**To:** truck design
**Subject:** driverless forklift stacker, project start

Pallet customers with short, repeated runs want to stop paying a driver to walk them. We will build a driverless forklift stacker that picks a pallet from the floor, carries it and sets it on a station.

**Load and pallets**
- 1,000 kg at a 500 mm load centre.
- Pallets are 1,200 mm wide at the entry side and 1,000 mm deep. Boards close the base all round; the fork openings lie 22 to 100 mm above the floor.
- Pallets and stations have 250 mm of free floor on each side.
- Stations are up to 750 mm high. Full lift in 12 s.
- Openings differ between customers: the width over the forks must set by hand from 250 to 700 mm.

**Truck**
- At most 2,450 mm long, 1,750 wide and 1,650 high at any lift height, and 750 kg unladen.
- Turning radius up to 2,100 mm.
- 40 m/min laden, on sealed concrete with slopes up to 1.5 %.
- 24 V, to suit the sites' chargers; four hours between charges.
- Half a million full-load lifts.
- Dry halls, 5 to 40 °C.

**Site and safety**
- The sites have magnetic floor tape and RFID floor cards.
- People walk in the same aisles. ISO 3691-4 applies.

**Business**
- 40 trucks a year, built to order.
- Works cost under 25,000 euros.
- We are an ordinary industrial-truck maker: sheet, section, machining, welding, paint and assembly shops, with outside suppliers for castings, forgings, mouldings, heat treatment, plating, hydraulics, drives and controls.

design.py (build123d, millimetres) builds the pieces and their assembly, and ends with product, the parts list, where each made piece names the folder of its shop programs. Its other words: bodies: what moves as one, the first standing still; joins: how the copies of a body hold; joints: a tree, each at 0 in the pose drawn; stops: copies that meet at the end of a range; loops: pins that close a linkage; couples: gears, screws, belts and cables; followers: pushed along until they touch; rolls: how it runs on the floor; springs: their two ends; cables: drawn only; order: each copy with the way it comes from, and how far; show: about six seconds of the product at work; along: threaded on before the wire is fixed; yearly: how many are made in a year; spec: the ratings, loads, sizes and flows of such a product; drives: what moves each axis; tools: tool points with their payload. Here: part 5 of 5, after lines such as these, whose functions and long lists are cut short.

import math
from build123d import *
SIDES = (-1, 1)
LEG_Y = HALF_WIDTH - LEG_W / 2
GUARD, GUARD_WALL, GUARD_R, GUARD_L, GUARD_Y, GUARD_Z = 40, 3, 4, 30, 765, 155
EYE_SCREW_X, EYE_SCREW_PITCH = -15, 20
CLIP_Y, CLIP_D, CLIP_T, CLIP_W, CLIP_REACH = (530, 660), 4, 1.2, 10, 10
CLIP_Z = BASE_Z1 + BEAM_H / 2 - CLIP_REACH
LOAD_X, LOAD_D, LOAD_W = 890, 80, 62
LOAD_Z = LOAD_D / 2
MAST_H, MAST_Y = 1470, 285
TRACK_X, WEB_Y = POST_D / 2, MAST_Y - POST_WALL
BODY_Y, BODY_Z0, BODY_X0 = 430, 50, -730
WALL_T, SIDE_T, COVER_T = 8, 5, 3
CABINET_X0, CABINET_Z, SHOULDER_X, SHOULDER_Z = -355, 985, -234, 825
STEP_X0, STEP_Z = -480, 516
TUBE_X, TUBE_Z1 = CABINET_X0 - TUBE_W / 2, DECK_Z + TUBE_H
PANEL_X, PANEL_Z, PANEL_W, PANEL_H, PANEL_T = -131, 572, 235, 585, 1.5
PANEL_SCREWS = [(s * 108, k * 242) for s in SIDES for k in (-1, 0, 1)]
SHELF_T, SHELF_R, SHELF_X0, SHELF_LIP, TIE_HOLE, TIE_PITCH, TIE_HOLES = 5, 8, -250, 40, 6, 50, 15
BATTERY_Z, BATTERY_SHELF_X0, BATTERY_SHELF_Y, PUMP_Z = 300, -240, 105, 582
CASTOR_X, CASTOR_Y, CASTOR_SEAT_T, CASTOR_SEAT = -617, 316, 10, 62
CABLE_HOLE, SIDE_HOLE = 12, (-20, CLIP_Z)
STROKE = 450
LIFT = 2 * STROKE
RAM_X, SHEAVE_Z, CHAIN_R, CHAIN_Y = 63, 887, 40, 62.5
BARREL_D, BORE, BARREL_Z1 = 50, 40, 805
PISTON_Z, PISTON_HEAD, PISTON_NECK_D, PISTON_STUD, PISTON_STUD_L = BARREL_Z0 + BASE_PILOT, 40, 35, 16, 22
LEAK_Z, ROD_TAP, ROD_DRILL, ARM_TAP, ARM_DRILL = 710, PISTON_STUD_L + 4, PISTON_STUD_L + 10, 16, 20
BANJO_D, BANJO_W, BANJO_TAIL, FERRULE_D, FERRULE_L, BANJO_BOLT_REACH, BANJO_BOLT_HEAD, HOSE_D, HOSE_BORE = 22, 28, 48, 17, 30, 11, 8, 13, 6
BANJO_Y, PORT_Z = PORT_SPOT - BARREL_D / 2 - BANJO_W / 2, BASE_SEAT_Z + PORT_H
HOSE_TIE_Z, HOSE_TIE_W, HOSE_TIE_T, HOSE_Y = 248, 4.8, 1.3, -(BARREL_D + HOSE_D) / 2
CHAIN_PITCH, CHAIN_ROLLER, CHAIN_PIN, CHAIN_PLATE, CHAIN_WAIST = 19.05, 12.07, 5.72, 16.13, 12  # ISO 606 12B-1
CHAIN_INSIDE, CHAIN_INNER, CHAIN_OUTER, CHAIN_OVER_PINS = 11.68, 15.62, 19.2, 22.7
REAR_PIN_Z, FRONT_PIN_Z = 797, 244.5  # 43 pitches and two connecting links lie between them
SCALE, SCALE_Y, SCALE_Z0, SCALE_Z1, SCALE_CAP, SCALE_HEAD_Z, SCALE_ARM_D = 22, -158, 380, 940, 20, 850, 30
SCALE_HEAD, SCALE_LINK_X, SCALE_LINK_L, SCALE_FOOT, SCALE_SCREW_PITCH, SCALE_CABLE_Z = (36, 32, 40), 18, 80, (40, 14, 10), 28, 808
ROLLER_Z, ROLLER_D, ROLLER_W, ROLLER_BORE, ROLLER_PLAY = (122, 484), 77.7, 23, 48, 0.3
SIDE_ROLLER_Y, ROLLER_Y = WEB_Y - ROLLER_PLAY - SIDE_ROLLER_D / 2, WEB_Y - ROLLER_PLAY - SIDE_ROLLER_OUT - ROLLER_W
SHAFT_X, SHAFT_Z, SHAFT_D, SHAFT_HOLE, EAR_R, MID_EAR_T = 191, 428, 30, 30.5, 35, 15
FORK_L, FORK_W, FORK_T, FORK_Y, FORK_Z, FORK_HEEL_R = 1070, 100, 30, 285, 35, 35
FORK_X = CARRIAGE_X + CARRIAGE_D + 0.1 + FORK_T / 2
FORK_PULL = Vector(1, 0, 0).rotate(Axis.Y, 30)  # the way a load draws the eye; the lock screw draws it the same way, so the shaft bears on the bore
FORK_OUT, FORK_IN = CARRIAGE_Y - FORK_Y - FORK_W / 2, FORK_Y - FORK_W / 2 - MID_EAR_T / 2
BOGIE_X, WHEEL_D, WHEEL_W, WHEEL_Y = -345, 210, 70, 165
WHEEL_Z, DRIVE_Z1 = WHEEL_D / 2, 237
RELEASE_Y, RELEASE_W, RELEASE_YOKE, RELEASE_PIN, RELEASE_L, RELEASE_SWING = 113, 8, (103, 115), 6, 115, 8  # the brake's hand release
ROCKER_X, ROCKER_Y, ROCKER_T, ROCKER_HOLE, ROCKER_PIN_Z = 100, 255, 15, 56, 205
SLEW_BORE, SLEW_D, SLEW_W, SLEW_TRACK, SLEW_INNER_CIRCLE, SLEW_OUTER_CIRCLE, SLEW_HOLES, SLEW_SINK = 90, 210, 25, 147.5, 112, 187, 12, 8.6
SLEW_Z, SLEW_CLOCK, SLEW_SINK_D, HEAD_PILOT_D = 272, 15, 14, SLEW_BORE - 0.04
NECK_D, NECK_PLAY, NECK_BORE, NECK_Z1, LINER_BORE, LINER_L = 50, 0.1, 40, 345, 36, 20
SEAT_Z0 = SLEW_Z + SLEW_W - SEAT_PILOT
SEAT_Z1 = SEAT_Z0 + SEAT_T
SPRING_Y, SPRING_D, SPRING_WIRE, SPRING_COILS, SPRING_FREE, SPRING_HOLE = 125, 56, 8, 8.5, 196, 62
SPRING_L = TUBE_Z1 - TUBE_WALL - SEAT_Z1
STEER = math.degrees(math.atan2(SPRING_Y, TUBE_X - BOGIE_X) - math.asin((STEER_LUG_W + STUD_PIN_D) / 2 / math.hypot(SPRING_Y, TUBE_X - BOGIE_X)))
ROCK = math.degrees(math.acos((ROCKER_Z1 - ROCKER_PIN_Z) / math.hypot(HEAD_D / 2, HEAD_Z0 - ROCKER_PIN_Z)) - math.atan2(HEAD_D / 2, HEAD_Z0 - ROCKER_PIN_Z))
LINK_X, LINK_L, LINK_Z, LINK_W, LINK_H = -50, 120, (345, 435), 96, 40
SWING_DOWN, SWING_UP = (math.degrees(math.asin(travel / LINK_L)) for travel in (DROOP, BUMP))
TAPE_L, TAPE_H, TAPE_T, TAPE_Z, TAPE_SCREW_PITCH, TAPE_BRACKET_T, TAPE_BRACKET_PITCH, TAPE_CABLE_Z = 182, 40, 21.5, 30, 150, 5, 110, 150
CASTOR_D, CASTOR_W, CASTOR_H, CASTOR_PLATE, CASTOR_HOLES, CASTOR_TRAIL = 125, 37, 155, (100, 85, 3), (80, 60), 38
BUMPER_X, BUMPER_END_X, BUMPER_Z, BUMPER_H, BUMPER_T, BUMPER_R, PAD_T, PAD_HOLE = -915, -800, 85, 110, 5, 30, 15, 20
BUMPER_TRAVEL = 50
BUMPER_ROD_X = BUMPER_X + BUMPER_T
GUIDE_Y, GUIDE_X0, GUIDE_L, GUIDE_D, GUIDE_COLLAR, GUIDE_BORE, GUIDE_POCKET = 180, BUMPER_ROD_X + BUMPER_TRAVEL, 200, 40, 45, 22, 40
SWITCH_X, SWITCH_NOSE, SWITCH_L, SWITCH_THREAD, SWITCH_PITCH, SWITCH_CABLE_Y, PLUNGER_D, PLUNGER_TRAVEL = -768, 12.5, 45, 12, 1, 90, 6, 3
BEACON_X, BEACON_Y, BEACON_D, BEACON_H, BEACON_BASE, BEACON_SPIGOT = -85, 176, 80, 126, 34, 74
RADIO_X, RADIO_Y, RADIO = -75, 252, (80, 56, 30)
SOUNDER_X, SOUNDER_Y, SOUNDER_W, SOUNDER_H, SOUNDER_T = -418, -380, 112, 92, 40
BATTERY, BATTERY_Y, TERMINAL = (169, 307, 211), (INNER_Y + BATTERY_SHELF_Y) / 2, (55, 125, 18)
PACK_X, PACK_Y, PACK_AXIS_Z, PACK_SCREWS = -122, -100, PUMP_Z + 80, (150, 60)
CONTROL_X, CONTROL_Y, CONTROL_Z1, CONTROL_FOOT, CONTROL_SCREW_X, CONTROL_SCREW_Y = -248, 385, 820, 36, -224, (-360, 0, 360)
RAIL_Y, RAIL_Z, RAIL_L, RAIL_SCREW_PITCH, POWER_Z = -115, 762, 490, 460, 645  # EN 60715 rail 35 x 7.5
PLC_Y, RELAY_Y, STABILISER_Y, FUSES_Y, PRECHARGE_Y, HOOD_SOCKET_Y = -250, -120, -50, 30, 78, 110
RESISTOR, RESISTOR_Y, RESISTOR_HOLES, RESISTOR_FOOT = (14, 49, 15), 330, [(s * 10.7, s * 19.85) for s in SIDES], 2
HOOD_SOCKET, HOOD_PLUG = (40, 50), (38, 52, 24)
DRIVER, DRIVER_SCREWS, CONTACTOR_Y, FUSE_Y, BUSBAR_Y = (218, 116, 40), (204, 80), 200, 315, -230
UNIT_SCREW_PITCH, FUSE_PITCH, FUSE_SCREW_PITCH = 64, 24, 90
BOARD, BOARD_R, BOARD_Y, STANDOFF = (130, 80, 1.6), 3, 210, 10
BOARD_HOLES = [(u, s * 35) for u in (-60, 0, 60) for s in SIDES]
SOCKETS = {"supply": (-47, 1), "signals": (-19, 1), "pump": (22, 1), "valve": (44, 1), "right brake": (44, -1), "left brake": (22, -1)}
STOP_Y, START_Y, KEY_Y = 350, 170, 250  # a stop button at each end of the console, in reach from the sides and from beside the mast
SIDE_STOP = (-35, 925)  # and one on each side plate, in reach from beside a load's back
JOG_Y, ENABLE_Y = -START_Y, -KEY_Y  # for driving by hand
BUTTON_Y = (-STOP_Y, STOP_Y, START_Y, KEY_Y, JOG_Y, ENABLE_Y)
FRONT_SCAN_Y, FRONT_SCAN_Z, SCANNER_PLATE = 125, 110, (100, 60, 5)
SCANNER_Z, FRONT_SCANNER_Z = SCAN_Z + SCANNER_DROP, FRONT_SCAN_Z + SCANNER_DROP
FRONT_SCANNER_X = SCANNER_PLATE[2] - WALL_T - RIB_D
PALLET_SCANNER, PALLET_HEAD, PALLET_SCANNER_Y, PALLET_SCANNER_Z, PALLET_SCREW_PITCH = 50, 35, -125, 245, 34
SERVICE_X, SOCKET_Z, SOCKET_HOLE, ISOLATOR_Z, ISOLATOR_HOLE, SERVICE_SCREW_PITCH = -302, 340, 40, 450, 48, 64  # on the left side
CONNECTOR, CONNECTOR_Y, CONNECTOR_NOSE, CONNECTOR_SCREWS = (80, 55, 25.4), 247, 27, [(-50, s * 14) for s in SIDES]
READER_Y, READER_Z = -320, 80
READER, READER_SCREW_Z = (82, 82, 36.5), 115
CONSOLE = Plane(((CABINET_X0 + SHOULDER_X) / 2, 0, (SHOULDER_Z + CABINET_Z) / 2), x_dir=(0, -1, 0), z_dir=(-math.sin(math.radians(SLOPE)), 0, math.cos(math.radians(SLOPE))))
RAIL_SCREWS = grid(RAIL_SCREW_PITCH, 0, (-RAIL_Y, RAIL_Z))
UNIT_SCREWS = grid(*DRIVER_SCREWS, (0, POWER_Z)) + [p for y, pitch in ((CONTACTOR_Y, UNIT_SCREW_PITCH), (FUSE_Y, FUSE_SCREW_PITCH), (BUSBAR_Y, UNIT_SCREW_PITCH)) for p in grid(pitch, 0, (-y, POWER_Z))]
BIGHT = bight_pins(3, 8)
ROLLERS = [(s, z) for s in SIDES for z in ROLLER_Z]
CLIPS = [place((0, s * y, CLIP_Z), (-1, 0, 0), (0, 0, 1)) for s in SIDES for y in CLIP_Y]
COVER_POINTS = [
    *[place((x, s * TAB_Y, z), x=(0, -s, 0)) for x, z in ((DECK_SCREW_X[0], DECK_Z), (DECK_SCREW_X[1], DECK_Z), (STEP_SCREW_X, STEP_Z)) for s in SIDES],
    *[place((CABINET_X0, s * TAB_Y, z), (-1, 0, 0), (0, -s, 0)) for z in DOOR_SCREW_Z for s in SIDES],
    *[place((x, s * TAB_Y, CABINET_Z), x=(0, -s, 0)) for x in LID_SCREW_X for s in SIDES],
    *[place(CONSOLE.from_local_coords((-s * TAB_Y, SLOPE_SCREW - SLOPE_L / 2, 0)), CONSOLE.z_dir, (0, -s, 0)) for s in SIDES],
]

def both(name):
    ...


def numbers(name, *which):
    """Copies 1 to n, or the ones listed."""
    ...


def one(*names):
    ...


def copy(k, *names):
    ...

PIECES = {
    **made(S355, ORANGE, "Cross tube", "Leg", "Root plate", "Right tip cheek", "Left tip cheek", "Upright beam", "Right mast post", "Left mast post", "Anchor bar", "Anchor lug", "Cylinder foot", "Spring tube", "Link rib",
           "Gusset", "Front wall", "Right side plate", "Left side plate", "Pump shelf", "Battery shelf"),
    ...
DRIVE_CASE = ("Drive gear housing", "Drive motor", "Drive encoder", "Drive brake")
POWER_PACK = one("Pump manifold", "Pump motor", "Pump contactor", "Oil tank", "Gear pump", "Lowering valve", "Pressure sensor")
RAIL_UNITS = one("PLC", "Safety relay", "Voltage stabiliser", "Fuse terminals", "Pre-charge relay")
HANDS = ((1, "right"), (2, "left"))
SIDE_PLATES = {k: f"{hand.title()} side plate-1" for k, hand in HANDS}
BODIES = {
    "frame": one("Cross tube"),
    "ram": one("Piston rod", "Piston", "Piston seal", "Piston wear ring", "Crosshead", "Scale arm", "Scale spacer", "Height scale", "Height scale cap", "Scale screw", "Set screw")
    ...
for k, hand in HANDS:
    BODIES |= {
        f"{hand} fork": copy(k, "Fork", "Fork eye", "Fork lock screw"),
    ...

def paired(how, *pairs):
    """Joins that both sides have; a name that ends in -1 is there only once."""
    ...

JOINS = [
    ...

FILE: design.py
    *paired("snap", ("Wall grommet", "Front wall-1"), ("Rear grommet", "Rear wall-1"), ("Bracket grommet", "Tape bracket")),
    *[[f"Side grommet-{k}", SIDE_PLATES[k], "snap"] for k, _ in HANDS],
    *[[f"Linear ball bush-{k}", f"Bumper guide-{2 - k % 2}", "glue"] for k in range(1, 5)],  # retaining compound
    one("Bumper pad", "Bumper hoop") + ["glue"],
    one("Hose tie", "Cylinder barrel") + ["tie"],
    *[[name, "DIN rail-1", "clamp"] for name in RAIL_UNITS + one("Hood socket")],
    *[[f"Clamp pad-{k}", f"Battery clamp-{(k + 1) // 2}", "glue"] for k in range(1, 5)],
]


def joint(name, kind, on, at, axis, span=None, moves=None, **more):
    return {"name": name, "type": kind, "on": on, "moves": moves or name, "at": list(at), "axis": list(axis), **({"range": list(span)} if span else {}), **more}


X, Y, Z = (1, 0, 0), (0, 1, 0), (0, 0, 1)
JOINTS = [
    joint("ram", "slide", "frame", (RAM_X, 0, BARREL_Z1), Z, (0, STROKE)),
    joint("lift", "slide", "frame", (TRACK_X, 0, sum(ROLLER_Z) / 2), Z, (0, LIFT), "carriage"),
    joint("suspension", "hinge", "frame", (LINK_X, 0, LINK_Z[0]), Y, (-SWING_DOWN, SWING_UP), "lower link"),
    joint("upper link", "hinge", "frame", (LINK_X, 0, LINK_Z[1]), Y),
    joint("seat", "hinge", "lower link", (LINK_X - LINK_L, 0, LINK_Z[0]), Y),
    # It has no motor: the two wheel drives turn it by their difference in speed
    joint("steering", "hinge", "seat", (BOGIE_X, 0, SLEW_Z + SLEW_W / 2), Z, (-STEER, STEER), "bogie"),
    joint("rocker", "hinge", "bogie", (BOGIE_X, 0, ROCKER_PIN_Z), X, (-ROCK, ROCK)),
    joint("bumper", "slide", "frame", (GUIDE_X0 + GUIDE_L / 2, 0, BUMPER_Z), X, (0, BUMPER_TRAVEL)),
    *[joint(f"mast roller {k}", "hinge", "carriage", (TRACK_X, s * (ROLLER_Y + ROLLER_W / 2), z), Y) for k, (s, z) in enumerate(ROLLERS, 1)],
    *[joint(f"side roller {k}", "hinge", "carriage", (TRACK_X, s * SIDE_ROLLER_Y, z), X) for k, (s, z) in enumerate(ROLLERS, 1)],
]
for (k, hand), s in zip(HANDS, SIDES):
    JOINTS += [
        joint(f"{hand} drive wheel", "hinge", "rocker", (BOGIE_X, s * WHEEL_Y, WHEEL_Z), Y),
        joint(f"{hand} brake release", "hinge", "rocker", (BOGIE_X, s * (WHEEL_Y + RELEASE_Y), WHEEL_Z), (-s, 0, 0), (0, RELEASE_SWING), holds_by=copy(k, "Brake release lever", "Drive brake")),
        joint(f"{hand} fork", "slide", "carriage", (SHAFT_X, s * FORK_Y, SHAFT_Z), (0, s, 0), (-FORK_IN, FORK_OUT), holds_by=[f"Fork lock screw-{k}", "Fork shaft-1"]),
        joint(f"{hand} sheave", "hinge", "ram", (RAM_X, s * CHAIN_Y, SHEAVE_Z), Y),
        joint(f"{hand} load wheel", "hinge", "frame", (LOAD_X, s * LEG_Y, LOAD_Z), Y),
        joint(f"{hand} plunger", "slide", "frame", (SWITCH_X, s * (GUIDE_Y - SWITCH_NOSE), BUMPER_Z), (0, -s, 0), (0, PLUNGER_TRAVEL)),
        joint(f"{hand} castor fork", "hinge", "frame", (CASTOR_X, s * CASTOR_Y, CASTOR_H), Z),
        joint(f"{hand} castor wheel", "hinge", f"{hand} castor fork", (CASTOR_X - CASTOR_TRAIL, s * CASTOR_Y, CASTOR_D / 2), Y),
    ]
STOPS = [
    {"joint": name, "at": at, "between": between} for name, at, between in (
        ("ram", 0, one("Piston", "Cylinder base")), ("ram", STROKE, one("Piston", "Cylinder gland")),
        ("suspension", -SWING_DOWN, one("Stud lock nut", "Spring tube")), ("suspension", SWING_UP, one("Spring stud", "Spring tube")),
        ("steering", -STEER, one("Steering lug", "Spring stud")), ("steering", STEER, ["Steering lug-1", "Spring stud-2"]),
        ("rocker", -ROCK, one("Rocker plate", "Bogie head")), ("rocker", ROCK, one("Rocker plate", "Bogie head")),
        ("bumper", 0, one("Stop disc", "Bumper guide")), ("bumper", BUMPER_TRAVEL, one("Bumper hoop", "Bumper guide")),
        *[(f"{hand} fork", -FORK_IN, [f"Fork eye-{k}", "Middle ear-1"]) for k, hand in HANDS],
        *[(f"{hand} fork", FORK_OUT, copy(k, "Fork eye", "Carriage side")) for k, hand in HANDS])
]

# the frame hangs by its top tie and the open ends of the spring tube, and is let down on the bogie; its weight closes the springs by about 20, so the studs' nuts start

UP, DOWN, AHEAD, BEHIND, RIGHT, LEFT = Z, (0, 0, -1), X, (-1, 0, 0), (0, -1, 0), Y


def put(names, way=None, travel=60):
    return {"put": [names] if isinstance(names, str) else names, **({"from": list(way), "travel": travel} if way else {})}


def led(names, *moves):
    return {"put": [names] if isinstance(names, str) else names, "path": [list(m) for m in moves]}


def sideways(name, travel=60, inside=False, count=1):
    """The copies of the right side from the right, those of the left from the left."""
    ways = (LEFT, RIGHT) if inside else (RIGHT, LEFT)
    return [put([f"{name}-{k * count + n + 1}" for n in range(count)], way, travel) for k, way in enumerate(ways)]


def group(name, steps, way=None, travel=60, path=None):
    return [{"group": name, "steps": steps}, led(f"@{name}", *path) if path else put(f"@{name}", way, travel)]


def bearing(name, k):
    return copy(k, f"{name} inner ring", f"{name} outer ring")


OUTWARD = ((1, RIGHT, LEFT), (2, LEFT, RIGHT))
OFF_CONSOLE, UNDER_CONSOLE = tuple(CONSOLE.z_dir), tuple(-CONSOLE.z_dir)
WELD_FRAME = [
    put("Cross tube-1"), *sideways("Leg"), put(both("Root plate"), DOWN), put(both("Right tip cheek"), AHEAD), put(both("Left tip cheek"), AHEAD), put(both("Tip nose"), AHEAD),
    put(one("Right mast post", "Left mast post"), UP), put(both("Upright beam"), UP), *sideways("Beam cap"), put(both("Gusset"), UP), put(both("Stiffener block"), AHEAD, 100), put(both("Sensor guard"), BEHIND),
    put("Cylinder foot-1", UP), *sideways("Top plate"), put("Top tie-1", BEHIND, 80), put("Anchor bar-1", BEHIND), put(both("Anchor lug"), AHEAD), put("Cylinder saddle-1", AHEAD),
    # The link ribs are welded to the bare wall and reamed in line there
    *group("front wall", [put("Front wall-1"), put(both("Link rib"), BEHIND), put(both("Scanner plate"), BEHIND)], BEHIND), *sideways("Mast bracket", 160), *sideways("Bracket cap"),
    *group("pump shelf", [put("Pump shelf-1"), put(numbers("Weld nut", 5, 6, 7, 8), DOWN)], BEHIND, 100),
    *[step for k in (1, 2) for step in group(f"battery shelf {k}", [put(f"Battery shelf-{k}"), put(numbers("Weld nut", k, k + 2), DOWN)], BEHIND)],
    put(SIDE_PLATES[1], RIGHT), put(SIDE_PLATES[2], LEFT), put("Rear wall-1", BEHIND), put(both("Castor seat"), UP, 260), put(both("Bumper guide"), BEHIND, 90), put("Spring tube-1", BEHIND, 100), *sideways("Step cheek"),
    *[put(numbers("Cover tab", *range(k, len(COVER_POINTS) + 1, 2)), inward, 40) for k, _, inward in OUTWARD],
]
WHEELS = [
    *[step for k in (1, 2) for step in (
        *group(f"load wheel {k}", [put(f"Load wheel-{k}"), put(bearing("Load bearing", 2 * k - 1), RIGHT, 30), put(bearing("Load bearing", 2 * k), LEFT, 30)], UP, 100),
        put(numbers("Load wheel shim", 2 * k - 1, 2 * k), UP), put(f"Load axle-{k}", RIGHT, 100), put(f"Axle circlip-{2 * k - 1}", RIGHT, 20), put(f"Axle circlip-{2 * k}", LEFT, 20),
        put(copy(k, "Castor plate", "Castor fork", "Castor wheel"), DOWN, 160))],
    *[led(numbers("Castor bolt", k, k + 2, k + 4, k + 6), (0, 0, -17), (0, 20 * s, 0), (0, 0, -150)) for k, s in zip((1, 2), SIDES)],
]
BUILD_BOGIE = [
    put("Bearing seat-1"), put(both("Seat upright"), UP), put(both("Spring stud"), UP),
    *group("bogie head", [put("Bogie head-1"), put(both("Head cheek"), DOWN), put("Steering lug-1", AHEAD), put("Cable neck-1", UP),
                          put(one("Slewing bearing outer ring", "Slewing bearing inner ring"), UP, 90), put(numbers("Inner ring screw", SLEW_HOLES), UP, 90)], DOWN, 120),
    put(numbers("Outer ring screw", SLEW_HOLES), DOWN), put(one("Steering encoder", "Encoder tether", "Steering encoder hub"), UP), put(numbers("Steering encoder screw", 3), UP), put("Encoder set screw-1", AHEAD, 20), put("Neck liner-1", UP, 30),
    *group("rocker", [put("Rocker plate-1"), put(both("Rocker lug"), DOWN), put("Rocker bush-1", BEHIND, 30), put("Rocker bush-2", AHEAD, 30),
                      *[put(copy(k, *DRIVE_CASE, "Brake release lever", "Drive wheel", "Drive tyre"), DOWN, 100) for k in (1, 2)], put(numbers("Drive screw", 8), UP)], DOWN, 120),
    put(both("Rocker shim"), DOWN), put("Rocker pin-1", BEHIND), put("Rocker pin-2", AHEAD), put("Rocker circlip-1", AHEAD, 15), put("Rocker circlip-2", BEHIND, 15),
    *[step for k, out, back in ((1, BEHIND, AHEAD), (2, AHEAD, BEHIND)) for step in (
        *group(f"tape sensor {k}", [put(f"Tape bracket-{k}"), put(f"Bracket grommet-{k}", out, 20), put(f"Tape sensor-{k}", out), put(numbers("Tape sensor screw", 2 * k - 1, 2 * k), back)], out),
        put(numbers("Tape bracket screw", 2 * k - 1, 2 * k), out))],
    *[step for k in (1, 2) for step in group(f"link {k}", [put(f"Suspension link-{k}"), put(numbers("Link bush", 2 * k - 1, 2 * k + 3), RIGHT, 30), put(numbers("Link bush", 2 * k, 2 * k + 4), LEFT, 30)], AHEAD)],
    put(numbers("Link shim", 5, 6, 7, 8), BEHIND), put(numbers("Link pin", 3, 4), RIGHT, 150), put("Keeper plate-2", AHEAD), put(numbers("Keeper screw", 3, 4), RIGHT), put(both("Suspension spring"), UP, 200),
]
BUILD_CYLINDER = [
    put("Cylinder base-1"), put("Cylinder barrel-1", UP),
    *group("piston", [put("Piston-1"), put("Piston seal-1", DOWN, 30), put("Piston wear ring-1", UP, 160), put("Piston rod-1", UP)], UP, 700),
    *group("gland", [put("Cylinder gland-1"), put("Rod guide bush-1", DOWN), put("Rod wiper-1", UP), put("Gland O-ring-1", DOWN, 30)], UP, 150),
    put(one("Burst valve", "Banjo eye"), RIGHT), put("Leak-oil nipple-1", BEHIND),
]
BUILD_CARRIAGE = [
    put("Lower bar-1"), put(both("Carriage cheek"), BEHIND), put(both("Carriage lug"), BEHIND), put("Upper bar-1", AHEAD), put("Middle ear-1", AHEAD), *sideways("Carriage side"), put(both("Carriage stay"), AHEAD),
    *[step for k, out in enumerate((RIGHT, RIGHT, LEFT, LEFT), 1) for step in (put(f"Stub shim-{k}", out, 20), put(copy(k, "Roller stub", "Mast roller", "Side roller"), out, 40))],
    *sideways("Stub cap", inside=True, count=2), *sideways("Stub bolt", inside=True, count=2),
]
BUILD_CROSSHEAD = [put("Crosshead-1"), *[step for k, out, inward in OUTWARD for step in (
    *group(f"sheave {k}", [put(f"Sheave-{k}"), put(bearing("Sheave bearing", 2 * k - 1), inward, 30), put(bearing("Sheave bearing", 2 * k), out, 30)], out), put(f"Sheave circlip-{k}", out, 20))],
    put("Scale arm-1", RIGHT), put("Scale spacer-1", RIGHT), put(one("Height scale", "Height scale cap"), RIGHT), put("Scale screw-1", RIGHT, 110)]
BUILD_CONTROL = [
    put("Control plate-1"), put(numbers("Clinch nut", len(RAIL_SCREWS + UNIT_SCREWS)), AHEAD, 10), put(one("DIN rail", "Motor driver", "Main contactor", "Main fuse", "Minus bus bar"), BEHIND), put(numbers("Unit screw", len(RAIL_SCREWS + UNIT_SCREWS)), BEHIND, 100),
    *[put(name, RIGHT, 480) for name in reversed(RAIL_UNITS)], put("Hood socket-1", LEFT), put("Hood plug-1", BEHIND), put(numbers("Standoff", len(BOARD_HOLES)), BEHIND), put("Output board-1", BEHIND), put(numbers("Board screw", len(BOARD_HOLES)), BEHIND),
    put("Pre-charge resistor-1", BEHIND), put(both("Resistor screw"), BEHIND),
]
BUILD_HOOD = [
    put("Hood-1"), put(one("Display", "Start button", "Key switch", "Enabling button", "Joystick") + both("Emergency stop button"), OFF_CONSOLE), put(numbers("Button nut", len(BUTTON_Y)), UNDER_CONSOLE), put(numbers("Hood unit screw", 4), UNDER_CONSOLE),
    put(one("Beacon base", "Beacon dome"), UP), put("Radio-1", UP), put(numbers("Hood unit screw", 5, 6, 7, 8), DOWN),
]
ORDER = [
    *WELD_FRAME, *WHEELS,
    *sideways("Side grommet", 20), put(both("Wall grommet"), AHEAD, 20), put(both("Rear grommet"), BEHIND, 20),
    put(one("Height encoder head", "Height encoder link", "Height encoder foot"), AHEAD), put(both("Encoder head screw"), BEHIND, 20),
    *[step for k, out, back in ((1, BEHIND, AHEAD), (2, AHEAD, BEHIND), (3, AHEAD, BEHIND))
      for step in (put(copy(k, "Safety scanner", "Scanner window"), out, 120), put(numbers("Scanner screw", 2 * k - 1, 2 * k), back))],
    put(one("Pallet scanner", "Pallet scanner window"), AHEAD), put(both("Pallet scanner screw"), BEHIND),
    *[step for k, out, inward in OUTWARD for step in (put(f"Emergency stop button-{k + 2}", out), put(f"Button nut-{len(BUTTON_Y) + k}", inward))],
    put(one("Charge socket", "Battery isolator"), LEFT, 80), put(numbers("Socket screw", 4), LEFT), put(both("Battery socket"), DOWN), put(numbers("Connector screw", 4), DOWN),
    *group("reader", [put("Reader bracket-1"), put("RFID reader-1", DOWN), put(both("Reader screw"), UP)], DOWN, 100), led(both("Reader bracket screw"), (-110, 0, 0), (0, 0, -130)),
    put(both("Leg sensor"), BEHIND), *sideways("Leg sensor screw", count=2), put(numbers("Cable clip", len(CLIPS)), BEHIND), put(numbers("Clip screw", len(CLIPS)), BEHIND),
    put(both("Linear ball bush"), BEHIND, 100), put(numbers("Linear ball bush", 3, 4), AHEAD), put(both("Bumper rod"), BEHIND, 210), put(both("Stop disc"), AHEAD), put(numbers("Bumper screw", 3, 4), AHEAD),
    *[step for k, _, inward in OUTWARD for step in (put(copy(k, "Bumper switch", "Switch plunger"), inward, 30), put(f"Switch nut-{k}", inward, 45))],
    put(both("Bumper spring"), BEHIND, 100), *group("bumper", [put("Bumper hoop-1"), put("Bumper pad-1", BEHIND, 100)], BEHIND, 130), put(both("Bumper screw"), BEHIND),
    *group("bogie", BUILD_BOGIE, DOWN, 520), put(numbers("Link shim", 4), BEHIND, 50), put(both("Link pin"), RIGHT, 520),
    led("Keeper plate-1", (-45, 0, 0), (0, -400, 0)), put(both("Keeper screw"), RIGHT, 400), put(both("Stud lock nut"), UP),
    *group("cylinder", BUILD_CYLINDER, path=[(0, 0, 24), (200, 0, 0)]), put("U-bolt-1", AHEAD, 160), put(both("U-bolt nut"), BEHIND, 30),
    *group("carriage", BUILD_CARRIAGE, UP, 1420), *sideways("Top stop", inside=True), *sideways("Top stop screw", inside=True, count=2),
    *[step for k in range(1, 5) for step in group(f"chain anchor {k}", [put(f"Chain anchor-{k}"), put(f"Anchor lock nut-{k}", DOWN, 90)], UP, 120)],
    put(numbers("Anchor nut", 4), DOWN, 48), put(numbers("Anchor nut", 5, 6, 7, 8), DOWN, 38),
    *group("crosshead", BUILD_CROSSHEAD, UP, 1100), put("Set screw-1", AHEAD), {"put": numbers("Connecting link", 4), "in_place": "opened"}, {"put": both("Lift chain"), "in_place": "threaded"},
    *[step for k in (1, 2) for step in group(f"fork {k}", [put(f"Fork-{k}"), put(f"Fork eye-{k}", UP)], AHEAD, 100)],
    put("Fork shaft-1", RIGHT, 850), put("Shaft screw-1", DOWN), put(both("Fork lock screw"), tuple(FORK_PULL), 20),
    *group("power pack", [put(POWER_PACK), put("Hose union-1", AHEAD)], UP, 430), put(numbers("Pack bolt", 4), UP, 430), {"put": ["Hose tie-1"], "in_place": "tied"},
    *group("control", BUILD_CONTROL, UP, 430), put(numbers("Control plate screw", 3), UP),
    *[step for k, s in enumerate(2 * SIDES, 1) for step in group(f"hold-down {k}", [put(f"Hold-down rod-{k}"), put(f"Rod sleeve-{k}", UP, 240)], path=[(0, 0, 26), (0, 250 * s, 0)])], *sideways("Battery", 340),
    *[step for k in (1, 2) for step in group(f"clamp {k}", [put(f"Battery clamp-{k}"), put(f"Clamp pad-{2 * k - 1}", LEFT, 20), put(f"Clamp pad-{2 * k}", RIGHT, 20)], path=[(0, 0, 24), (-480, 0, 0)])],
    *[led(numbers("Hold-down nut", k, k + 2), (0, 0, 20), (0, 250 * s, 0)) for k, s in zip((1, 2), SIDES)], *sideways("Battery plug", 230),
    *group("deck", [put("Deck cover-1"), put("Sounder-1", UP), put(both("Sounder screw"), DOWN)], UP, 200), put(numbers("Cover screw", 6), UP),
    *group("door", [put("Rear door-1"), put(both("Door grip"), BEHIND)], path=[(0, 0, 1), (-1, 0, 0), (0, 0, 400)]), put(numbers("Cover screw", 7, 8, 9, 10), BEHIND, 14),
    *sideways("Door catch"), *sideways("Catch screw", count=2),
    *group("hood", BUILD_HOOD, UP, 200), put(numbers("Cover screw", 11, 12, 13, 14), UP), put(numbers("Cover screw", 15, 16), OFF_CONSOLE),
    *sideways("Louvred panel"), *sideways("Panel screw", count=len(PANEL_SCREWS)),
]


# Cables, hoses and the running lengths of the chains

def run(d, finish, *way):
    """A cable along straight legs with bends of 3.3 diameters; a point may name its body first."""
    bodies = [p[0] if isinstance(p[0], str) else "frame" for p in way]
    points = [Vector(*p[-3:]) for p in way]
    legs = [(b - a).normalized() for a, b in zip(points, points[1:])]
    through = [(bodies[0], points[0], legs[0])]
    for body, corner, a, b in zip(bodies[1:], points[1:], legs, legs[1:]):
        back = 3.3 * d * math.tan(math.radians(a.get_angle(b)) / 2)
        through += [(body, corner - a * back, a), (body, corner + b * back, b)] if back > 0.5 else [(body, corner, a)]
    through.append((bodies[-1], points[-1], legs[-1]))
    return {"d": d, "finish": finish, "through": [[body, [round(v, 2) for v in p], [round(v, 3) for v in way]] for body, p, way in through]}


def from_bogie(d, finish, start, lane, loop_x, side, *end):
    """From points on the rocker, up a lane of the cable neck, and through a free loop that spreads the steering's twist over 0.7 m, to a terminal that faces down."""
    x, y = BOGIE_X + lane[0], lane[1]
    return run(d, finish, *[("rocker", BOGIE_X + p[0], *p[1:]) for p in start], ("rocker", x, y, start[-1][2]), ("bogie", x, y, SEAT_Z0), ("seat", x, y, NECK_Z1 + 15),
               (loop_x, side * 35, LOOP_Z[0]), (loop_x, side * LOOP_Y, LOOP_Z[0]), (loop_x, side * LOOP_Y, LOOP_Z[1]), (loop_x, side * 40, LOOP_Z[1]), *end)

def to_hood(finish, lane, *end):
    """From the hood's plug, in a loop under the lid that lets the hood be lifted by 200."""
    y, z = HOOD_SOCKET_Y + 4.2 * (lane - 4), 880 + 7 * lane
    return run(4, finish, (PLUG_X, y, RAIL_Z + HOOD_PLUG[1] / 2), (PLUG_X, y, 852), (HOOD_LOOP_X, y, z), (HOOD_LOOP_X, end[0][1], z), *end)


def behind_console(y, depth=47):
    return tuple(CONSOLE.from_local_coords((-y, 0, -depth)))


def past_contactor(name):
    """Up between driver and contactor, and across to a socket on the board's lower edge."""
    return [(BOARD_X, RISER_Y[name], POWER_Z + 38), (BOARD_X, TERMINAL_Y[name], BOARD_BOTTOM - 14), (BOARD_X, TERMINAL_Y[name], BOARD_BOTTOM)]


def under_link(s):
    """From a battery socket's front pole, down to pass under the series link."""
    return [(POLE_X[1], s * SOCKET_END_Y, POLE_Z), (POLE_X[1], s * (UNDER_LINK_Y + 60), POLE_Z), (POLE_X[1], s * UNDER_LINK_Y, UNDER_LINK_Z)]


def arch(d, finish, a, b, z):
    """Between two terminals that face up."""
    return run(d, finish, a, (*a[:2], z), (*b[:2], z), b)


RED, DARK, GREY, YELLOW, HOSE = "red rubber", "black rubber", "grey rubber", "yellow rubber", "black rubber"
UNIT_TOP, UNIT_BOTTOM, DRIVER_BOTTOM = RAIL_Z + 45, RAIL_Z - 45, POWER_Z - DRIVER[1] / 2
BOARD_X, BOARD_TOP, BOARD_BOTTOM = CONTROL_X - STANDOFF - BOARD[2] - 4, RAIL_Z + BOARD[1] / 2 - 2, RAIL_Z - BOARD[1] / 2 + 2
TERMINAL_Y = {name: BOARD_Y - u for name, (u, _) in SOCKETS.items()}
RISER_Y = {"right brake": 138, "left brake": 148}
POST_X, POST_Y, POST_Z = PANEL_X + TERMINAL[0], BATTERY_Y + TERMINAL[1], BATTERY_Z + BATTERY[2] + 10
INNER_POST_Y, POLE_Z, POLE_X = BATTERY_Y - TERMINAL[1], PUMP_Z - SHELF_T - CONNECTOR[2] / 2, (PANEL_X - 12, PANEL_X + 12)
UNDER_LINK_Y, UNDER_LINK_Z = 75, 528
SOCKET_END_Y, PLUG_END_Y = CONNECTOR_Y - CONNECTOR[0], CONNECTOR_Y + CONNECTOR[0] - CONNECTOR_NOSE
FUSE_X, BUS_X, STUD_X, LANE_X = CONTROL_X - 38, CONTROL_X - 32, CONTROL_X - 70, CONTROL_X - 52
FUSE_IN, FUSE_OUT, SWITCH_IN, SWITCH_OUT = POWER_Z + 31, POWER_Z - 31, POWER_Z - 21, POWER_Z + 21
LOOP_Y, LOOP_Z, HOOD_LOOP_X, PLUG_X = 190, (405, 485), -135, CONTROL_X - HOOD_SOCKET[1] - HOOD_PLUG[2] / 2
ISOLATOR_END_Y, CHARGE_END_Y, SWITCH_END_Y = BODY_Y - 54, BODY_Y - 30, GUIDE_Y - SWITCH_NOSE - SWITCH_L
RESISTOR_X, RESISTOR_TOP, RESISTOR_BOTTOM = CONTROL_X - RESISTOR[2] / 2, RAIL_Z + RESISTOR[1] / 2, RAIL_Z - RESISTOR[1] / 2

# Rails. Battery: 2 x 12 V 100 Ah in series, 24 V. Each goes in with its leads bolted on and is then plugged in; its plus post is the left one.
# The link joins the sockets' rear poles: the left battery's minus and the right one's plus. The front poles carry the left battery's plus, past the isolator
# to the fuse holder, and the right one's minus, to the bus bar. Neither goes to the frame.
#   Power, 24 V, 160 A fuse, behind the main contactor: motor driver (2 x 40 A, 2 x 100 A peak) and pump contactor (90 A, for the 9 s of a lift). These leads are 25 mm2.
#   Charge, 24 V, 80 A fuse: charge socket, 16 mm2.
#   Logic, 24 V, 15 A fuse, 2.5 mm2: fuse terminals, key switch; then the driver's logic, and through the 100 W stabiliser PLC, safety relay, display, radio, scanners, encoders and sensors (66 W).
#   Pre-charge, 24 V, 2.4 A at most: fuse terminals, pre-charge relay, 10 ohm resistor, the main contactor's output stud. The contactor closes when under 2 V lie across it.
#   Coils, 24 V, 3.2 A from the safety relay's contacts: output board.
# Drive motors: driver channels 1 and 2, 6 mm2 torsion cable through the cable neck. Their encoders: the safety relay's speed monitor, which feeds them and passes their pulses on to the driver.
# Brakes, pump contactor, lowering valve: one channel of the output board each, set by the PLC.
# Beacon and sounder: the PLC's own 0.5 A outputs, so that they still warn when the safety relay has dropped.
# Tape sensors, steering encoder, RFID reader, pallet scanner, driver, safety relay: PLC, by CAN. Leg sensors, pressure sensor, start button, joystick: PLC inputs.
# All four stop buttons (the side plates' two in series), both bumper switches, the three safety scanners, height encoder, key switch, enabling button and the charge socket's pilot contact: safety relay.
# Stops. On a scanner's trip the driver brakes; then the relay takes away both channels of its safe torque off, and the coil rail, so brakes and valve close. The contactor stays shut.
#   A stop button, the bumper or a fault does the same at once, and then drops the contactor, without current. The relay resets only if the mirror contacts of contactor
#   and pre-charge relay show them open. At each start the driver tries both brakes.
# The two front scanners together watch the legs' whole width. The relay holds the truck to 0.3 m/s, or 0.25 when backing, while the bogie is steered over 20 degrees, while the front field
#   is cut back, in step with the distance, to enter a pallet, and while the lift is under 200, where a pallet would blank their plane.
# The pallet scanner measures beam, pallet and load from the forks' heel to beyond their tips; under 100 of lift, where the lower bar passes it, the front scanners do.
#   The PLC measures and approaches a pallet with the lift at 220, so that the scanners look under the forks, and lowers them only with the tips close before it and the front field clear.
#   It enters only a clear opening, with the drives held to 300 N over their rolling load, and lifts only a pallet that is home.
# Key switch: off, automatic, by hand. By hand, while the enabling button is held, the relay bridges scanners and bumper, and the joystick drives at 0.1 m/s, but never
#   toward a pressed bumper; the stop buttons stay live. A dead truck is pushed with the brakes' hand releases latched; they are reached with the deck cover off.
# The rising leads are tied to the pump shelf's lip; ties, lugs, stud boots and small plugs aren't drawn
CABLES = [
    *[cable for s, outer, inner in zip(SIDES, (DARK, RED), (RED, DARK)) for cable in (
        run(10, outer, (POLE_X[1], s * PLUG_END_Y, POLE_Z), (POLE_X[1], s * (PLUG_END_Y + 22), POLE_Z), (POST_X, s * (POST_Y - 30), POST_Z), (POST_X, s * (POST_Y - 9), POST_Z)),
        run(10, inner, (POLE_X[0], s * PLUG_END_Y, POLE_Z), (POLE_X[0], s * (PLUG_END_Y + 40), POLE_Z), (-210, s * (PLUG_END_Y + 40), 545), (-210, s * INNER_POST_Y, 540),
            (-115, s * INNER_POST_Y, POST_Z), (POST_X - 9, s * INNER_POST_Y, POST_Z)))],
    run(10, DARK, (POLE_X[0], -SOCKET_END_Y, POLE_Z), (POLE_X[0], SOCKET_END_Y, POLE_Z)),
    run(10, RED, *under_link(1), (STUD_X, UNDER_LINK_Y, UNDER_LINK_Z), (STUD_X, 270, UNDER_LINK_Z), (SERVICE_X - 14, 340, ISOLATOR_Z), (SERVICE_X - 14, ISOLATOR_END_Y, ISOLATOR_Z)),
    run(10, RED, (SERVICE_X + 14, ISOLATOR_END_Y, ISOLATOR_Z), (SERVICE_X + 14, 335, ISOLATOR_Z), (SERVICE_X + 14, 335, 505), (FUSE_X, 390, 570), (FUSE_X, 390, FUSE_IN), (FUSE_X, FUSE_Y + 6, FUSE_IN)),
    run(10, DARK, *under_link(-1), (BUS_X, -UNDER_LINK_Y, UNDER_LINK_Z), (BUS_X, -290, UNDER_LINK_Z), (BUS_X, -290, FUSE_OUT), (BUS_X, BUSBAR_Y - 6, FUSE_OUT)),
    run(10, RED, (FUSE_X, FUSE_Y - FUSE_PITCH - 6, FUSE_OUT), (FUSE_X, FUSE_Y - 48, FUSE_OUT), (STUD_X, CONTACTOR_Y + 30, SWITCH_IN), (STUD_X, CONTACTOR_Y + 6, SWITCH_IN)),
    run(10, RED, (STUD_X, CONTACTOR_Y - 6, SWITCH_OUT), (STUD_X, 165, SWITCH_OUT), (-272, 120, SWITCH_OUT), (-272, 94, SWITCH_OUT)),
    run(10, DARK, (BUS_X, BUSBAR_Y + 6, FUSE_OUT), (BUS_X, -94, FUSE_OUT)),
    run(10, RED, (STUD_X, CONTACTOR_Y, SWITCH_OUT + 6), (STUD_X, CONTACTOR_Y, 853), (PACK_X, CONTACTOR_Y, 853), (PACK_X, CONTACTOR_Y, PACK_AXIS_Z + 120), (PACK_X, PACK_Y + 151, PACK_AXIS_Z + 120)),
    run(10, DARK, (BUS_X, BUSBAR_Y - 6, FUSE_IN), (BUS_X, -372, FUSE_IN), (BUS_X, -372, 846), (-190, -372, 846), (-190, PACK_Y + 235, 846), (-190, PACK_Y + 235, PACK_AXIS_Z + 75), (PACK_X - 6, PACK_Y + 235, PACK_AXIS_Z + 75)),
    run(8, RED, (SERVICE_X + 9, CHARGE_END_Y, SOCKET_Z), (SERVICE_X + 9, 320, SOCKET_Z), (-266, 320, 400), (-266, 320, 530), (FUSE_X, FUSE_Y + FUSE_PITCH, 575), (FUSE_X, FUSE_Y + FUSE_PITCH, FUSE_OUT - 6)),
    run(8, DARK, (SERVICE_X - 9, CHARGE_END_Y, SOCKET_Z), (SERVICE_X - 9, 350, SOCKET_Z), (-343, 350, 400), (-343, 350, 500), (-343, BUSBAR_Y, 500), (BUS_X, BUSBAR_Y, 575), (BUS_X, BUSBAR_Y, FUSE_OUT - 6)),
    run(4, YELLOW, (SERVICE_X, CHARGE_END_Y, SOCKET_Z + 12), (SERVICE_X, 365, SOCKET_Z + 12), (-332, 365, 400), (-332, 365, 510), (-332, RELAY_Y - 18, 510), (-314, RELAY_Y - 18, 560), (-314, RELAY_Y - 18, UNIT_BOTTOM)),
    run(4, RED, (FUSE_X, FUSE_Y, FUSE_OUT - 6), (FUSE_X, FUSE_Y, 588), (-294, 50, 588), (-294, 50, UNIT_BOTTOM)),
    run(4, DARK, (BUS_X, BUSBAR_Y + 6, FUSE_IN), (BUS_X, -170, FUSE_IN), (-293, -130, FUSE_IN), (-293, 10, FUSE_IN), (-293, 10, UNIT_BOTTOM)),
    arch(4, GREY, (-256, FUSES_Y - 20, UNIT_TOP), (-256, STABILISER_Y + 15, UNIT_TOP), 824),
    arch(4, GREY, (-256, STABILISER_Y - 15, UNIT_TOP), (-256, PLC_Y + 10, UNIT_TOP), 824),
    arch(4, GREY, (-290, FUSES_Y, UNIT_TOP), (-290, RELAY_Y + 15, UNIT_TOP), 824),
    arch(4, GREY, (-304, RELAY_Y - 12, UNIT_TOP), (-304, PLC_Y + 60, UNIT_TOP), 824),
    arch(4, RED, (-277, RELAY_Y + 10, UNIT_TOP), (BOARD_X, TERMINAL_Y["supply"], BOARD_TOP), 843),
    arch(5, GREY, (-297, PLC_Y - 50, UNIT_TOP), (BOARD_X, TERMINAL_Y["signals"], BOARD_TOP), 836),
    arch(4, GREY, (-256, HOOD_SOCKET_Y, UNIT_TOP), (-256, FUSES_Y + 20, UNIT_TOP), 824),
    arch(5, YELLOW, (-263, HOOD_SOCKET_Y, UNIT_TOP), (-263, RELAY_Y, UNIT_TOP), 824),
    arch(5, GREY, (-270, HOOD_SOCKET_Y, UNIT_TOP), (-270, PLC_Y + 40, UNIT_TOP), 824),
    run(4, GREY, (-314, RELAY_Y + 15, UNIT_BOTTOM), (-314, RELAY_Y + 15, 698), (-300, CONTACTOR_Y - 12, 698), (-300, CONTACTOR_Y - 12, POWER_Z + 35)),
    run(4, GREY, (-266, PLC_Y + 65, UNIT_BOTTOM), (-266, PLC_Y + 65, 692), (-266, -94, 692)),
    run(4, YELLOW, (-276, RELAY_Y, UNIT_BOTTOM), (-276, RELAY_Y, 682), (-276, -94, 682)),
    # Safe torque off, the contactor's mirror contact, and the driver's logic supply
    run(4, YELLOW, (-258, RELAY_Y, UNIT_BOTTOM), (-258, RELAY_Y, 672), (-258, -94, 672)),
    run(4, YELLOW, (-307, RELAY_Y + 24, UNIT_BOTTOM), (-307, RELAY_Y + 24, 703), (-303, CONTACTOR_Y + 12, 703), (-303, CONTACTOR_Y + 12, POWER_Z + 35)),
    run(4, GREY, (-293, FUSES_Y, UNIT_BOTTOM), (-293, FUSES_Y, 655), (-293, -112, 655), (-266, -112, 655), (-266, -94, 655)),
    # Pre-charge: supply, coil with mirror contact, and the two leads of the resistor
    arch(4, RED, (-284, FUSES_Y + 18, UNIT_TOP), (-284, PRECHARGE_Y, UNIT_TOP), 824),
    arch(4, YELLOW, (-297, RELAY_Y + 25, UNIT_TOP), (-297, PRECHARGE_Y, UNIT_TOP), 824),
    run(4, RED, (-293, PRECHARGE_Y, UNIT_BOTTOM), (-293, PRECHARGE_Y, 703), (-293, RESISTOR_Y, 703), (RESISTOR_X, RESISTOR_Y, 703), (RESISTOR_X, RESISTOR_Y, RESISTOR_BOTTOM)),
    run(4, RED, (RESISTOR_X, RESISTOR_Y, RESISTOR_TOP), (RESISTOR_X, RESISTOR_Y, 806), (STUD_X, RESISTOR_Y, 806), (STUD_X, RESISTOR_Y, 720), (STUD_X, CONTACTOR_Y + 40, SWITCH_OUT), (STUD_X, CONTACTOR_Y + 6, SWITCH_OUT)),
    *[cable for (k, hand), s in zip(HANDS, SIDES) for cable in (
        from_bogie(9, "orange rubber", [(0, s * (WHEEL_Y - 108), WHEEL_Z + 68)], (0, s * 12), -272, s, (-272, s * 40, DRIVER_BOTTOM)),
        from_bogie(4, GREY, [(-9, s * (WHEEL_Y - 146), WHEEL_Z)], (-9, s * 4), -281, s,
                   (-281, s * 15, 525), (-259, s * 15, 565 - 5 * s), (-259, RELAY_Y - 24 - 4 * s, 565 - 5 * s), (-259, RELAY_Y - 24 - 4 * s, UNIT_BOTTOM)),
        from_bogie(4, DARK, [(11, s * (WHEEL_Y - 108), WHEEL_Z + 68)], (11, s * 9), -258 + 3 * s, s, (-258 + 3 * s, s * 40, 513), (BOARD_X, RISER_Y[f"{hand} brake"], 513 + 3 * s), *past_contactor(f"{hand} brake")),
        from_bogie(5, GREY, [(s * 116, 0, TAPE_Z + TAPE_H), (s * 116, 0, 90), (s * 130, 0, 115), (s * 130, 0, TAPE_CABLE_Z)], (8 + 5 * s, 0), -291 + 3 * s, s,
                   (-291 + 3 * s, s * 40, 520), (-291 + 3 * s, PLC_Y + 58 + 6 * s, 545), (-291 + 3 * s, PLC_Y + 58 + 6 * s, UNIT_BOTTOM)),
        run(4, GREY, (EYE_SCREW_X - 10, s * (GUARD_Y + 11), GUARD_Z), (-46, s * (GUARD_Y + 11), GUARD_Z), (-46, s * 735, GUARD_Z),
            *[(-CLIP_D / 2 - CLIP_T, s * y, CLIP_Z) for y in (CLIP_Y[1] + 25, CLIP_Y[0] - 25)], (SIDE_HOLE[0], s * 465, CLIP_Z), (SIDE_HOLE[0], s * 395, CLIP_Z),
            (-248, s * 395, SIDE_HOLE[1]), (-248, s * 395, 500), (-248, PLC_Y - 55 + 6 * s, 500), (LANE_X, PLC_Y - 55 + 6 * s, 550), (LANE_X, PLC_Y - 55 + 6 * s, UNIT_BOTTOM)),
        run(4, YELLOW, (SWITCH_X, s * SWITCH_END_Y, BUMPER_Z), (SWITCH_X, s * SWITCH_CABLE_Y, BUMPER_Z), (-700, s * SWITCH_CABLE_Y, BUMPER_Z), (-700, s * SWITCH_CABLE_Y, 350), (-600, s * 180, 350),
            (-322, s * 180, 350), (-322, s * 180, 490), (-307, RELAY_Y - 14 + 3 * s, 490), (-307, RELAY_Y - 14 + 3 * s, UNIT_BOTTOM)))],
    run(5, GREY, ("seat", BOGIE_X + 26, -26, SEAT_Z1 + 18), ("seat", BOGIE_X + 42, -62, SEAT_Z1 + 18), (BOGIE_X + 42, -62, 420), (-304, PLC_Y + 38, 470), (-304, PLC_Y + 38, UNIT_BOTTOM)),
    run(5, GREY, (-WALL_T - 10 - READER[0], READER_Y, 62), (-135, READER_Y, 62), (-135, READER_Y, 255), (LANE_X, READER_Y, 255), (LANE_X, READER_Y, UNIT_BOTTOM)),
    run(5, GREY, (RAM_X - 24, SCALE_Y, SCALE_HEAD_Z - SCALE_HEAD[2] / 2), (RAM_X - 24, SCALE_Y, SCALE_CABLE_Z), (-60, SCALE_Y, SCALE_CABLE_Z), (-150, -195, 864), (-278, RELAY_Y - 25, 864), (-278, RELAY_Y - 25, UNIT_TOP)),
    run(4, GREY, (PACK_X + 40, PACK_Y, PACK_AXIS_Z + 112), (PACK_X + 40, PACK_Y, 858), (-150, -225, 858), (-280, -225, 858), (-280, -225, UNIT_TOP)),
    # The side plates' stop buttons: from the left one to the right one, and on to the safety relay
    run(4, YELLOW, (SIDE_STOP[0], BODY_Y - 47, SIDE_STOP[1] + 4), (SIDE_STOP[0], 47 - BODY_Y, SIDE_STOP[1] + 4)),
    run(4, YELLOW, (SIDE_STOP[0], 47 - BODY_Y, SIDE_STOP[1] - 4), (SIDE_STOP[0], -345, SIDE_STOP[1] - 4), (-100, -300, 872), (-263, RELAY_Y - 15, 872), (-263, RELAY_Y - 15, UNIT_TOP)),
    run(5, YELLOW, (BODY_X0, 0, SCANNER_Z), (-695, 0, SCANNER_Z), (-695, 0, 358), (-600, -78, 358), (-314, -78, 358), (-314, -78, 420), (-314, RELAY_Y, 470), (-314, RELAY_Y, UNIT_BOTTOM)),
    run(5, YELLOW, (FRONT_SCANNER_X, FRONT_SCAN_Y, FRONT_SCANNER_Z), (-56, FRONT_SCAN_Y, FRONT_SCANNER_Z), (-56, FRONT_SCAN_Y, 200), (-56, 88, 260), (-56, 88, 494),
        (-300, 88, 494), (-300, RELAY_Y + 6, 494), (-300, RELAY_Y + 6, UNIT_BOTTOM)),
    run(5, YELLOW, (FRONT_SCANNER_X, -FRONT_SCAN_Y, FRONT_SCANNER_Z), (-56, -FRONT_SCAN_Y, FRONT_SCANNER_Z), (-56, -FRONT_SCAN_Y, 195), (-22, -88, 240), (-22, -88, 508),
        (-240, -88, 508), (-300, RELAY_Y - 2, 508), (-300, RELAY_Y - 2, UNIT_BOTTOM)),
    run(5, GREY, (0, PALLET_SCANNER_Y, PALLET_SCANNER_Z), (-40, PALLET_SCANNER_Y, PALLET_SCANNER_Z), (-40, -332, PALLET_SCANNER_Z), (-290, -332, PALLET_SCANNER_Z), (-290, -332, 520),
        (-290, READER_Y, 570), (-290, READER_Y, UNIT_BOTTOM)),
    *[to_hood(finish, lane, behind_console(y, depth)) for lane, (finish, y, depth) in enumerate((
        (YELLOW, -STOP_Y, 47), (YELLOW, ENABLE_Y, 47), (GREY, JOG_Y, 47), (GREY, 0, 32), (GREY, START_Y, 47), (GREY, KEY_Y, 47), (YELLOW, STOP_Y, 47)))],
    *[to_hood(finish, lane, (x, y, 880 + 7 * lane), (x, y, CABINET_Z)) for finish, lane, x, y in ((GREY, 7, RADIO_X, RADIO_Y), (DARK, 8, BEACON_X, BEACON_Y))],
    run(4, DARK, (PACK_X - 40, PACK_Y, PACK_AXIS_Z + 94), (-215, PACK_Y, PACK_AXIS_Z + 94), (-215, PACK_Y, 834), (-215, TERMINAL_Y["valve"], 834), (BOARD_X, TERMINAL_Y["valve"], 834), (BOARD_X, TERMINAL_Y["valve"], BOARD_TOP)),
    run(4, DARK, (PACK_X - 28, PACK_Y + 130, PACK_AXIS_Z + 90), (-228, PACK_Y + 130, PACK_AXIS_Z + 90), (-228, PACK_Y + 130, 827), (-228, TERMINAL_Y["pump"], 827), (BOARD_X, TERMINAL_Y["pump"], 827), (BOARD_X, TERMINAL_Y["pump"], BOARD_TOP)),
    run(4, DARK, (SOUNDER_X, SOUNDER_Y, STEP_Z), (SOUNDER_X, SOUNDER_Y, 490), (-330, SOUNDER_Y, 490), (-330, PLC_Y - 38, 490), (LANE_X, PLC_Y - 38, 560), (LANE_X, PLC_Y - 38, UNIT_BOTTOM)),
    # Thermoplastic pressure hose DN6 (SAE 100R18, 210 bar, bend radius 40), and leak-oil line
    run(HOSE_D, HOSE, (PACK_X + 88, PACK_Y, PACK_AXIS_Z), (22, PACK_Y, PACK_AXIS_Z), (22, PACK_Y, 450), (RAM_X, HOSE_Y, 360), (RAM_X, HOSE_Y, HOSE_TIE_Z - 15),
        (RAM_X, BANJO_Y, PORT_Z + BANJO_TAIL + 15), (RAM_X, BANJO_Y, PORT_Z + BANJO_TAIL)),
    run(6, HOSE, (RAM_X - BARREL_D / 2 - 14, 0, LEAK_Z), (-44, 0, LEAK_Z), (-44, PACK_Y - 110, LEAK_Z), (-44, PACK_Y - 110, 775), (PACK_X, PACK_Y - 110, 775), (PACK_X, PACK_Y - 110, PACK_AXIS_Z + 80)),
    *[cable for s in SIDES for cable in (
        run(CHAIN_OUTER, "blackened steel", (RAM_X - CHAIN_R, s * CHAIN_Y, REAR_PIN_Z + CHAIN_PITCH), ("ram", RAM_X - CHAIN_R, s * CHAIN_Y, SHEAVE_Z + BIGHT[0][1])),
        run(CHAIN_OUTER, "blackened steel", ("ram", RAM_X + CHAIN_R, s * CHAIN_Y, SHEAVE_Z + BIGHT[-1][1]), ("carriage", RAM_X + CHAIN_R, s * CHAIN_Y, FRONT_PIN_Z + CHAIN_PITCH)))],
]

PAYLOAD_KG, LOAD_CENTRE = 1000, 500
LOAD_POINTS = [[FORK_X + FORK_T / 2 + LOAD_CENTRE, s * FORK_Y, FORK_Z + FORK_T] for s in SIDES]

product = {
    "name": "Driverless straddle stacker, forklift AGV",
    "yearly": 40,
    "pieces": PIECES,
    "bodies": BODIES,
    "joins": JOINS,
    "joints": JOINTS,
    "stops": STOPS,
    "loops": [{"between": ["upper link", "seat"], "at": [LINK_X - LINK_L, 0, LINK_Z[1]], "axis": Y}],
    "couples": [{"follows": "lift", "drive": "ram", "ratio": LIFT / STROKE, "cable": True}],
    "followers": [{"joint": f"{hand} plunger", "between": copy(k, "Switch plunger", "Bumper rod"), "toward": -1} for k, hand in HANDS],
    "springs": [
        *[{"copy": f"Suspension spring-{k}", "from": ["seat", [TUBE_X, s * SPRING_Y, SEAT_Z1]], "to": ["frame", [TUBE_X, s * SPRING_Y, SEAT_Z1 + SPRING_L]]} for k, s in zip((1, 2), SIDES)],
        *[{"copy": f"Bumper spring-{k}", "from": ["bumper", [BUMPER_ROD_X, s * GUIDE_Y, BUMPER_Z]], "to": ["frame", [GUIDE_X0 + GUIDE_POCKET, s * GUIDE_Y, BUMPER_Z]]} for k, s in zip((1, 2), SIDES)],
    ],
    "rolls": {"along": X, "wheels": [[f"{hand} {joint_name}", f"{tyre}-{k}"] for joint_name, tyre in (("drive wheel", "Drive tyre"), ("load wheel", "Load wheel"), ("castor wheel", "Castor wheel")) for k, hand in HANDS]},
    "drives": [
        # 2.98 N m x 24.68 x 0.9 at 40 A, and the peak at 97 A; 410 degrees a second is 45 m a minute
        *[{"joint": f"{hand} drive wheel", "by": copy(k, "Drive motor", "Drive wheel"), "rated": 66, "peak": 160, "speed": 410, "brake": True} for k, hand in HANDS],
        # 190 bar (1.5 kW at the pump), and the relief's 200 bar, on the 40 mm bore. The rated load asks 175 bar, and 185 with friction.
        # The cylinder has no brake: the shut check and lowering valves hold the load
        {"joint": "ram", "by": one("Cylinder barrel", "Piston"), "rated": 23900, "peak": 25100, "speed": 50, "brake": True},
    ],
    "tools": [{"on": f"Fork-{k}", "at": at, "payload_kg": PAYLOAD_KG / 2} for k, at in enumerate(LOAD_POINTS, 1)],
    "cables": CABLES,
    "order": ORDER,
    "show": [
        {"move": {"roll": 600}, "seconds": 1.5},
        {"move": {"ram": STROKE}, "seconds": 2},
        {"move": {"steering": 45}, "seconds": 0.5},
        {"move": {"steering": 0}, "seconds": 0.5},
        {"move": {"roll": 0}, "seconds": 1.5},
        {"move": {"ram": 0}, "seconds": 1.5},
    ],
    "spec": {
        "size": [2200, None, MAST_H],
        "grams": 630000,
        "volts": 24,
        "watts": 400,
        "run_hours": 4,
        "flows": [{"of": "oil", "bar": 200, "in": [RAM_X, BANJO_Y, PORT_Z + BANJO_TAIL - 10], "out": [RAM_X, 0, PISTON_Z - 2], "bore": 5}],
        "loads": [*[{"on": f"Fork-{k}", "newtons": PAYLOAD_KG * 9.81 / 2, "way": DOWN, "at": at} for k, at in enumerate(LOAD_POINTS, 1)], {"in": "Cylinder barrel-1", "bar": 200}],
    },
}
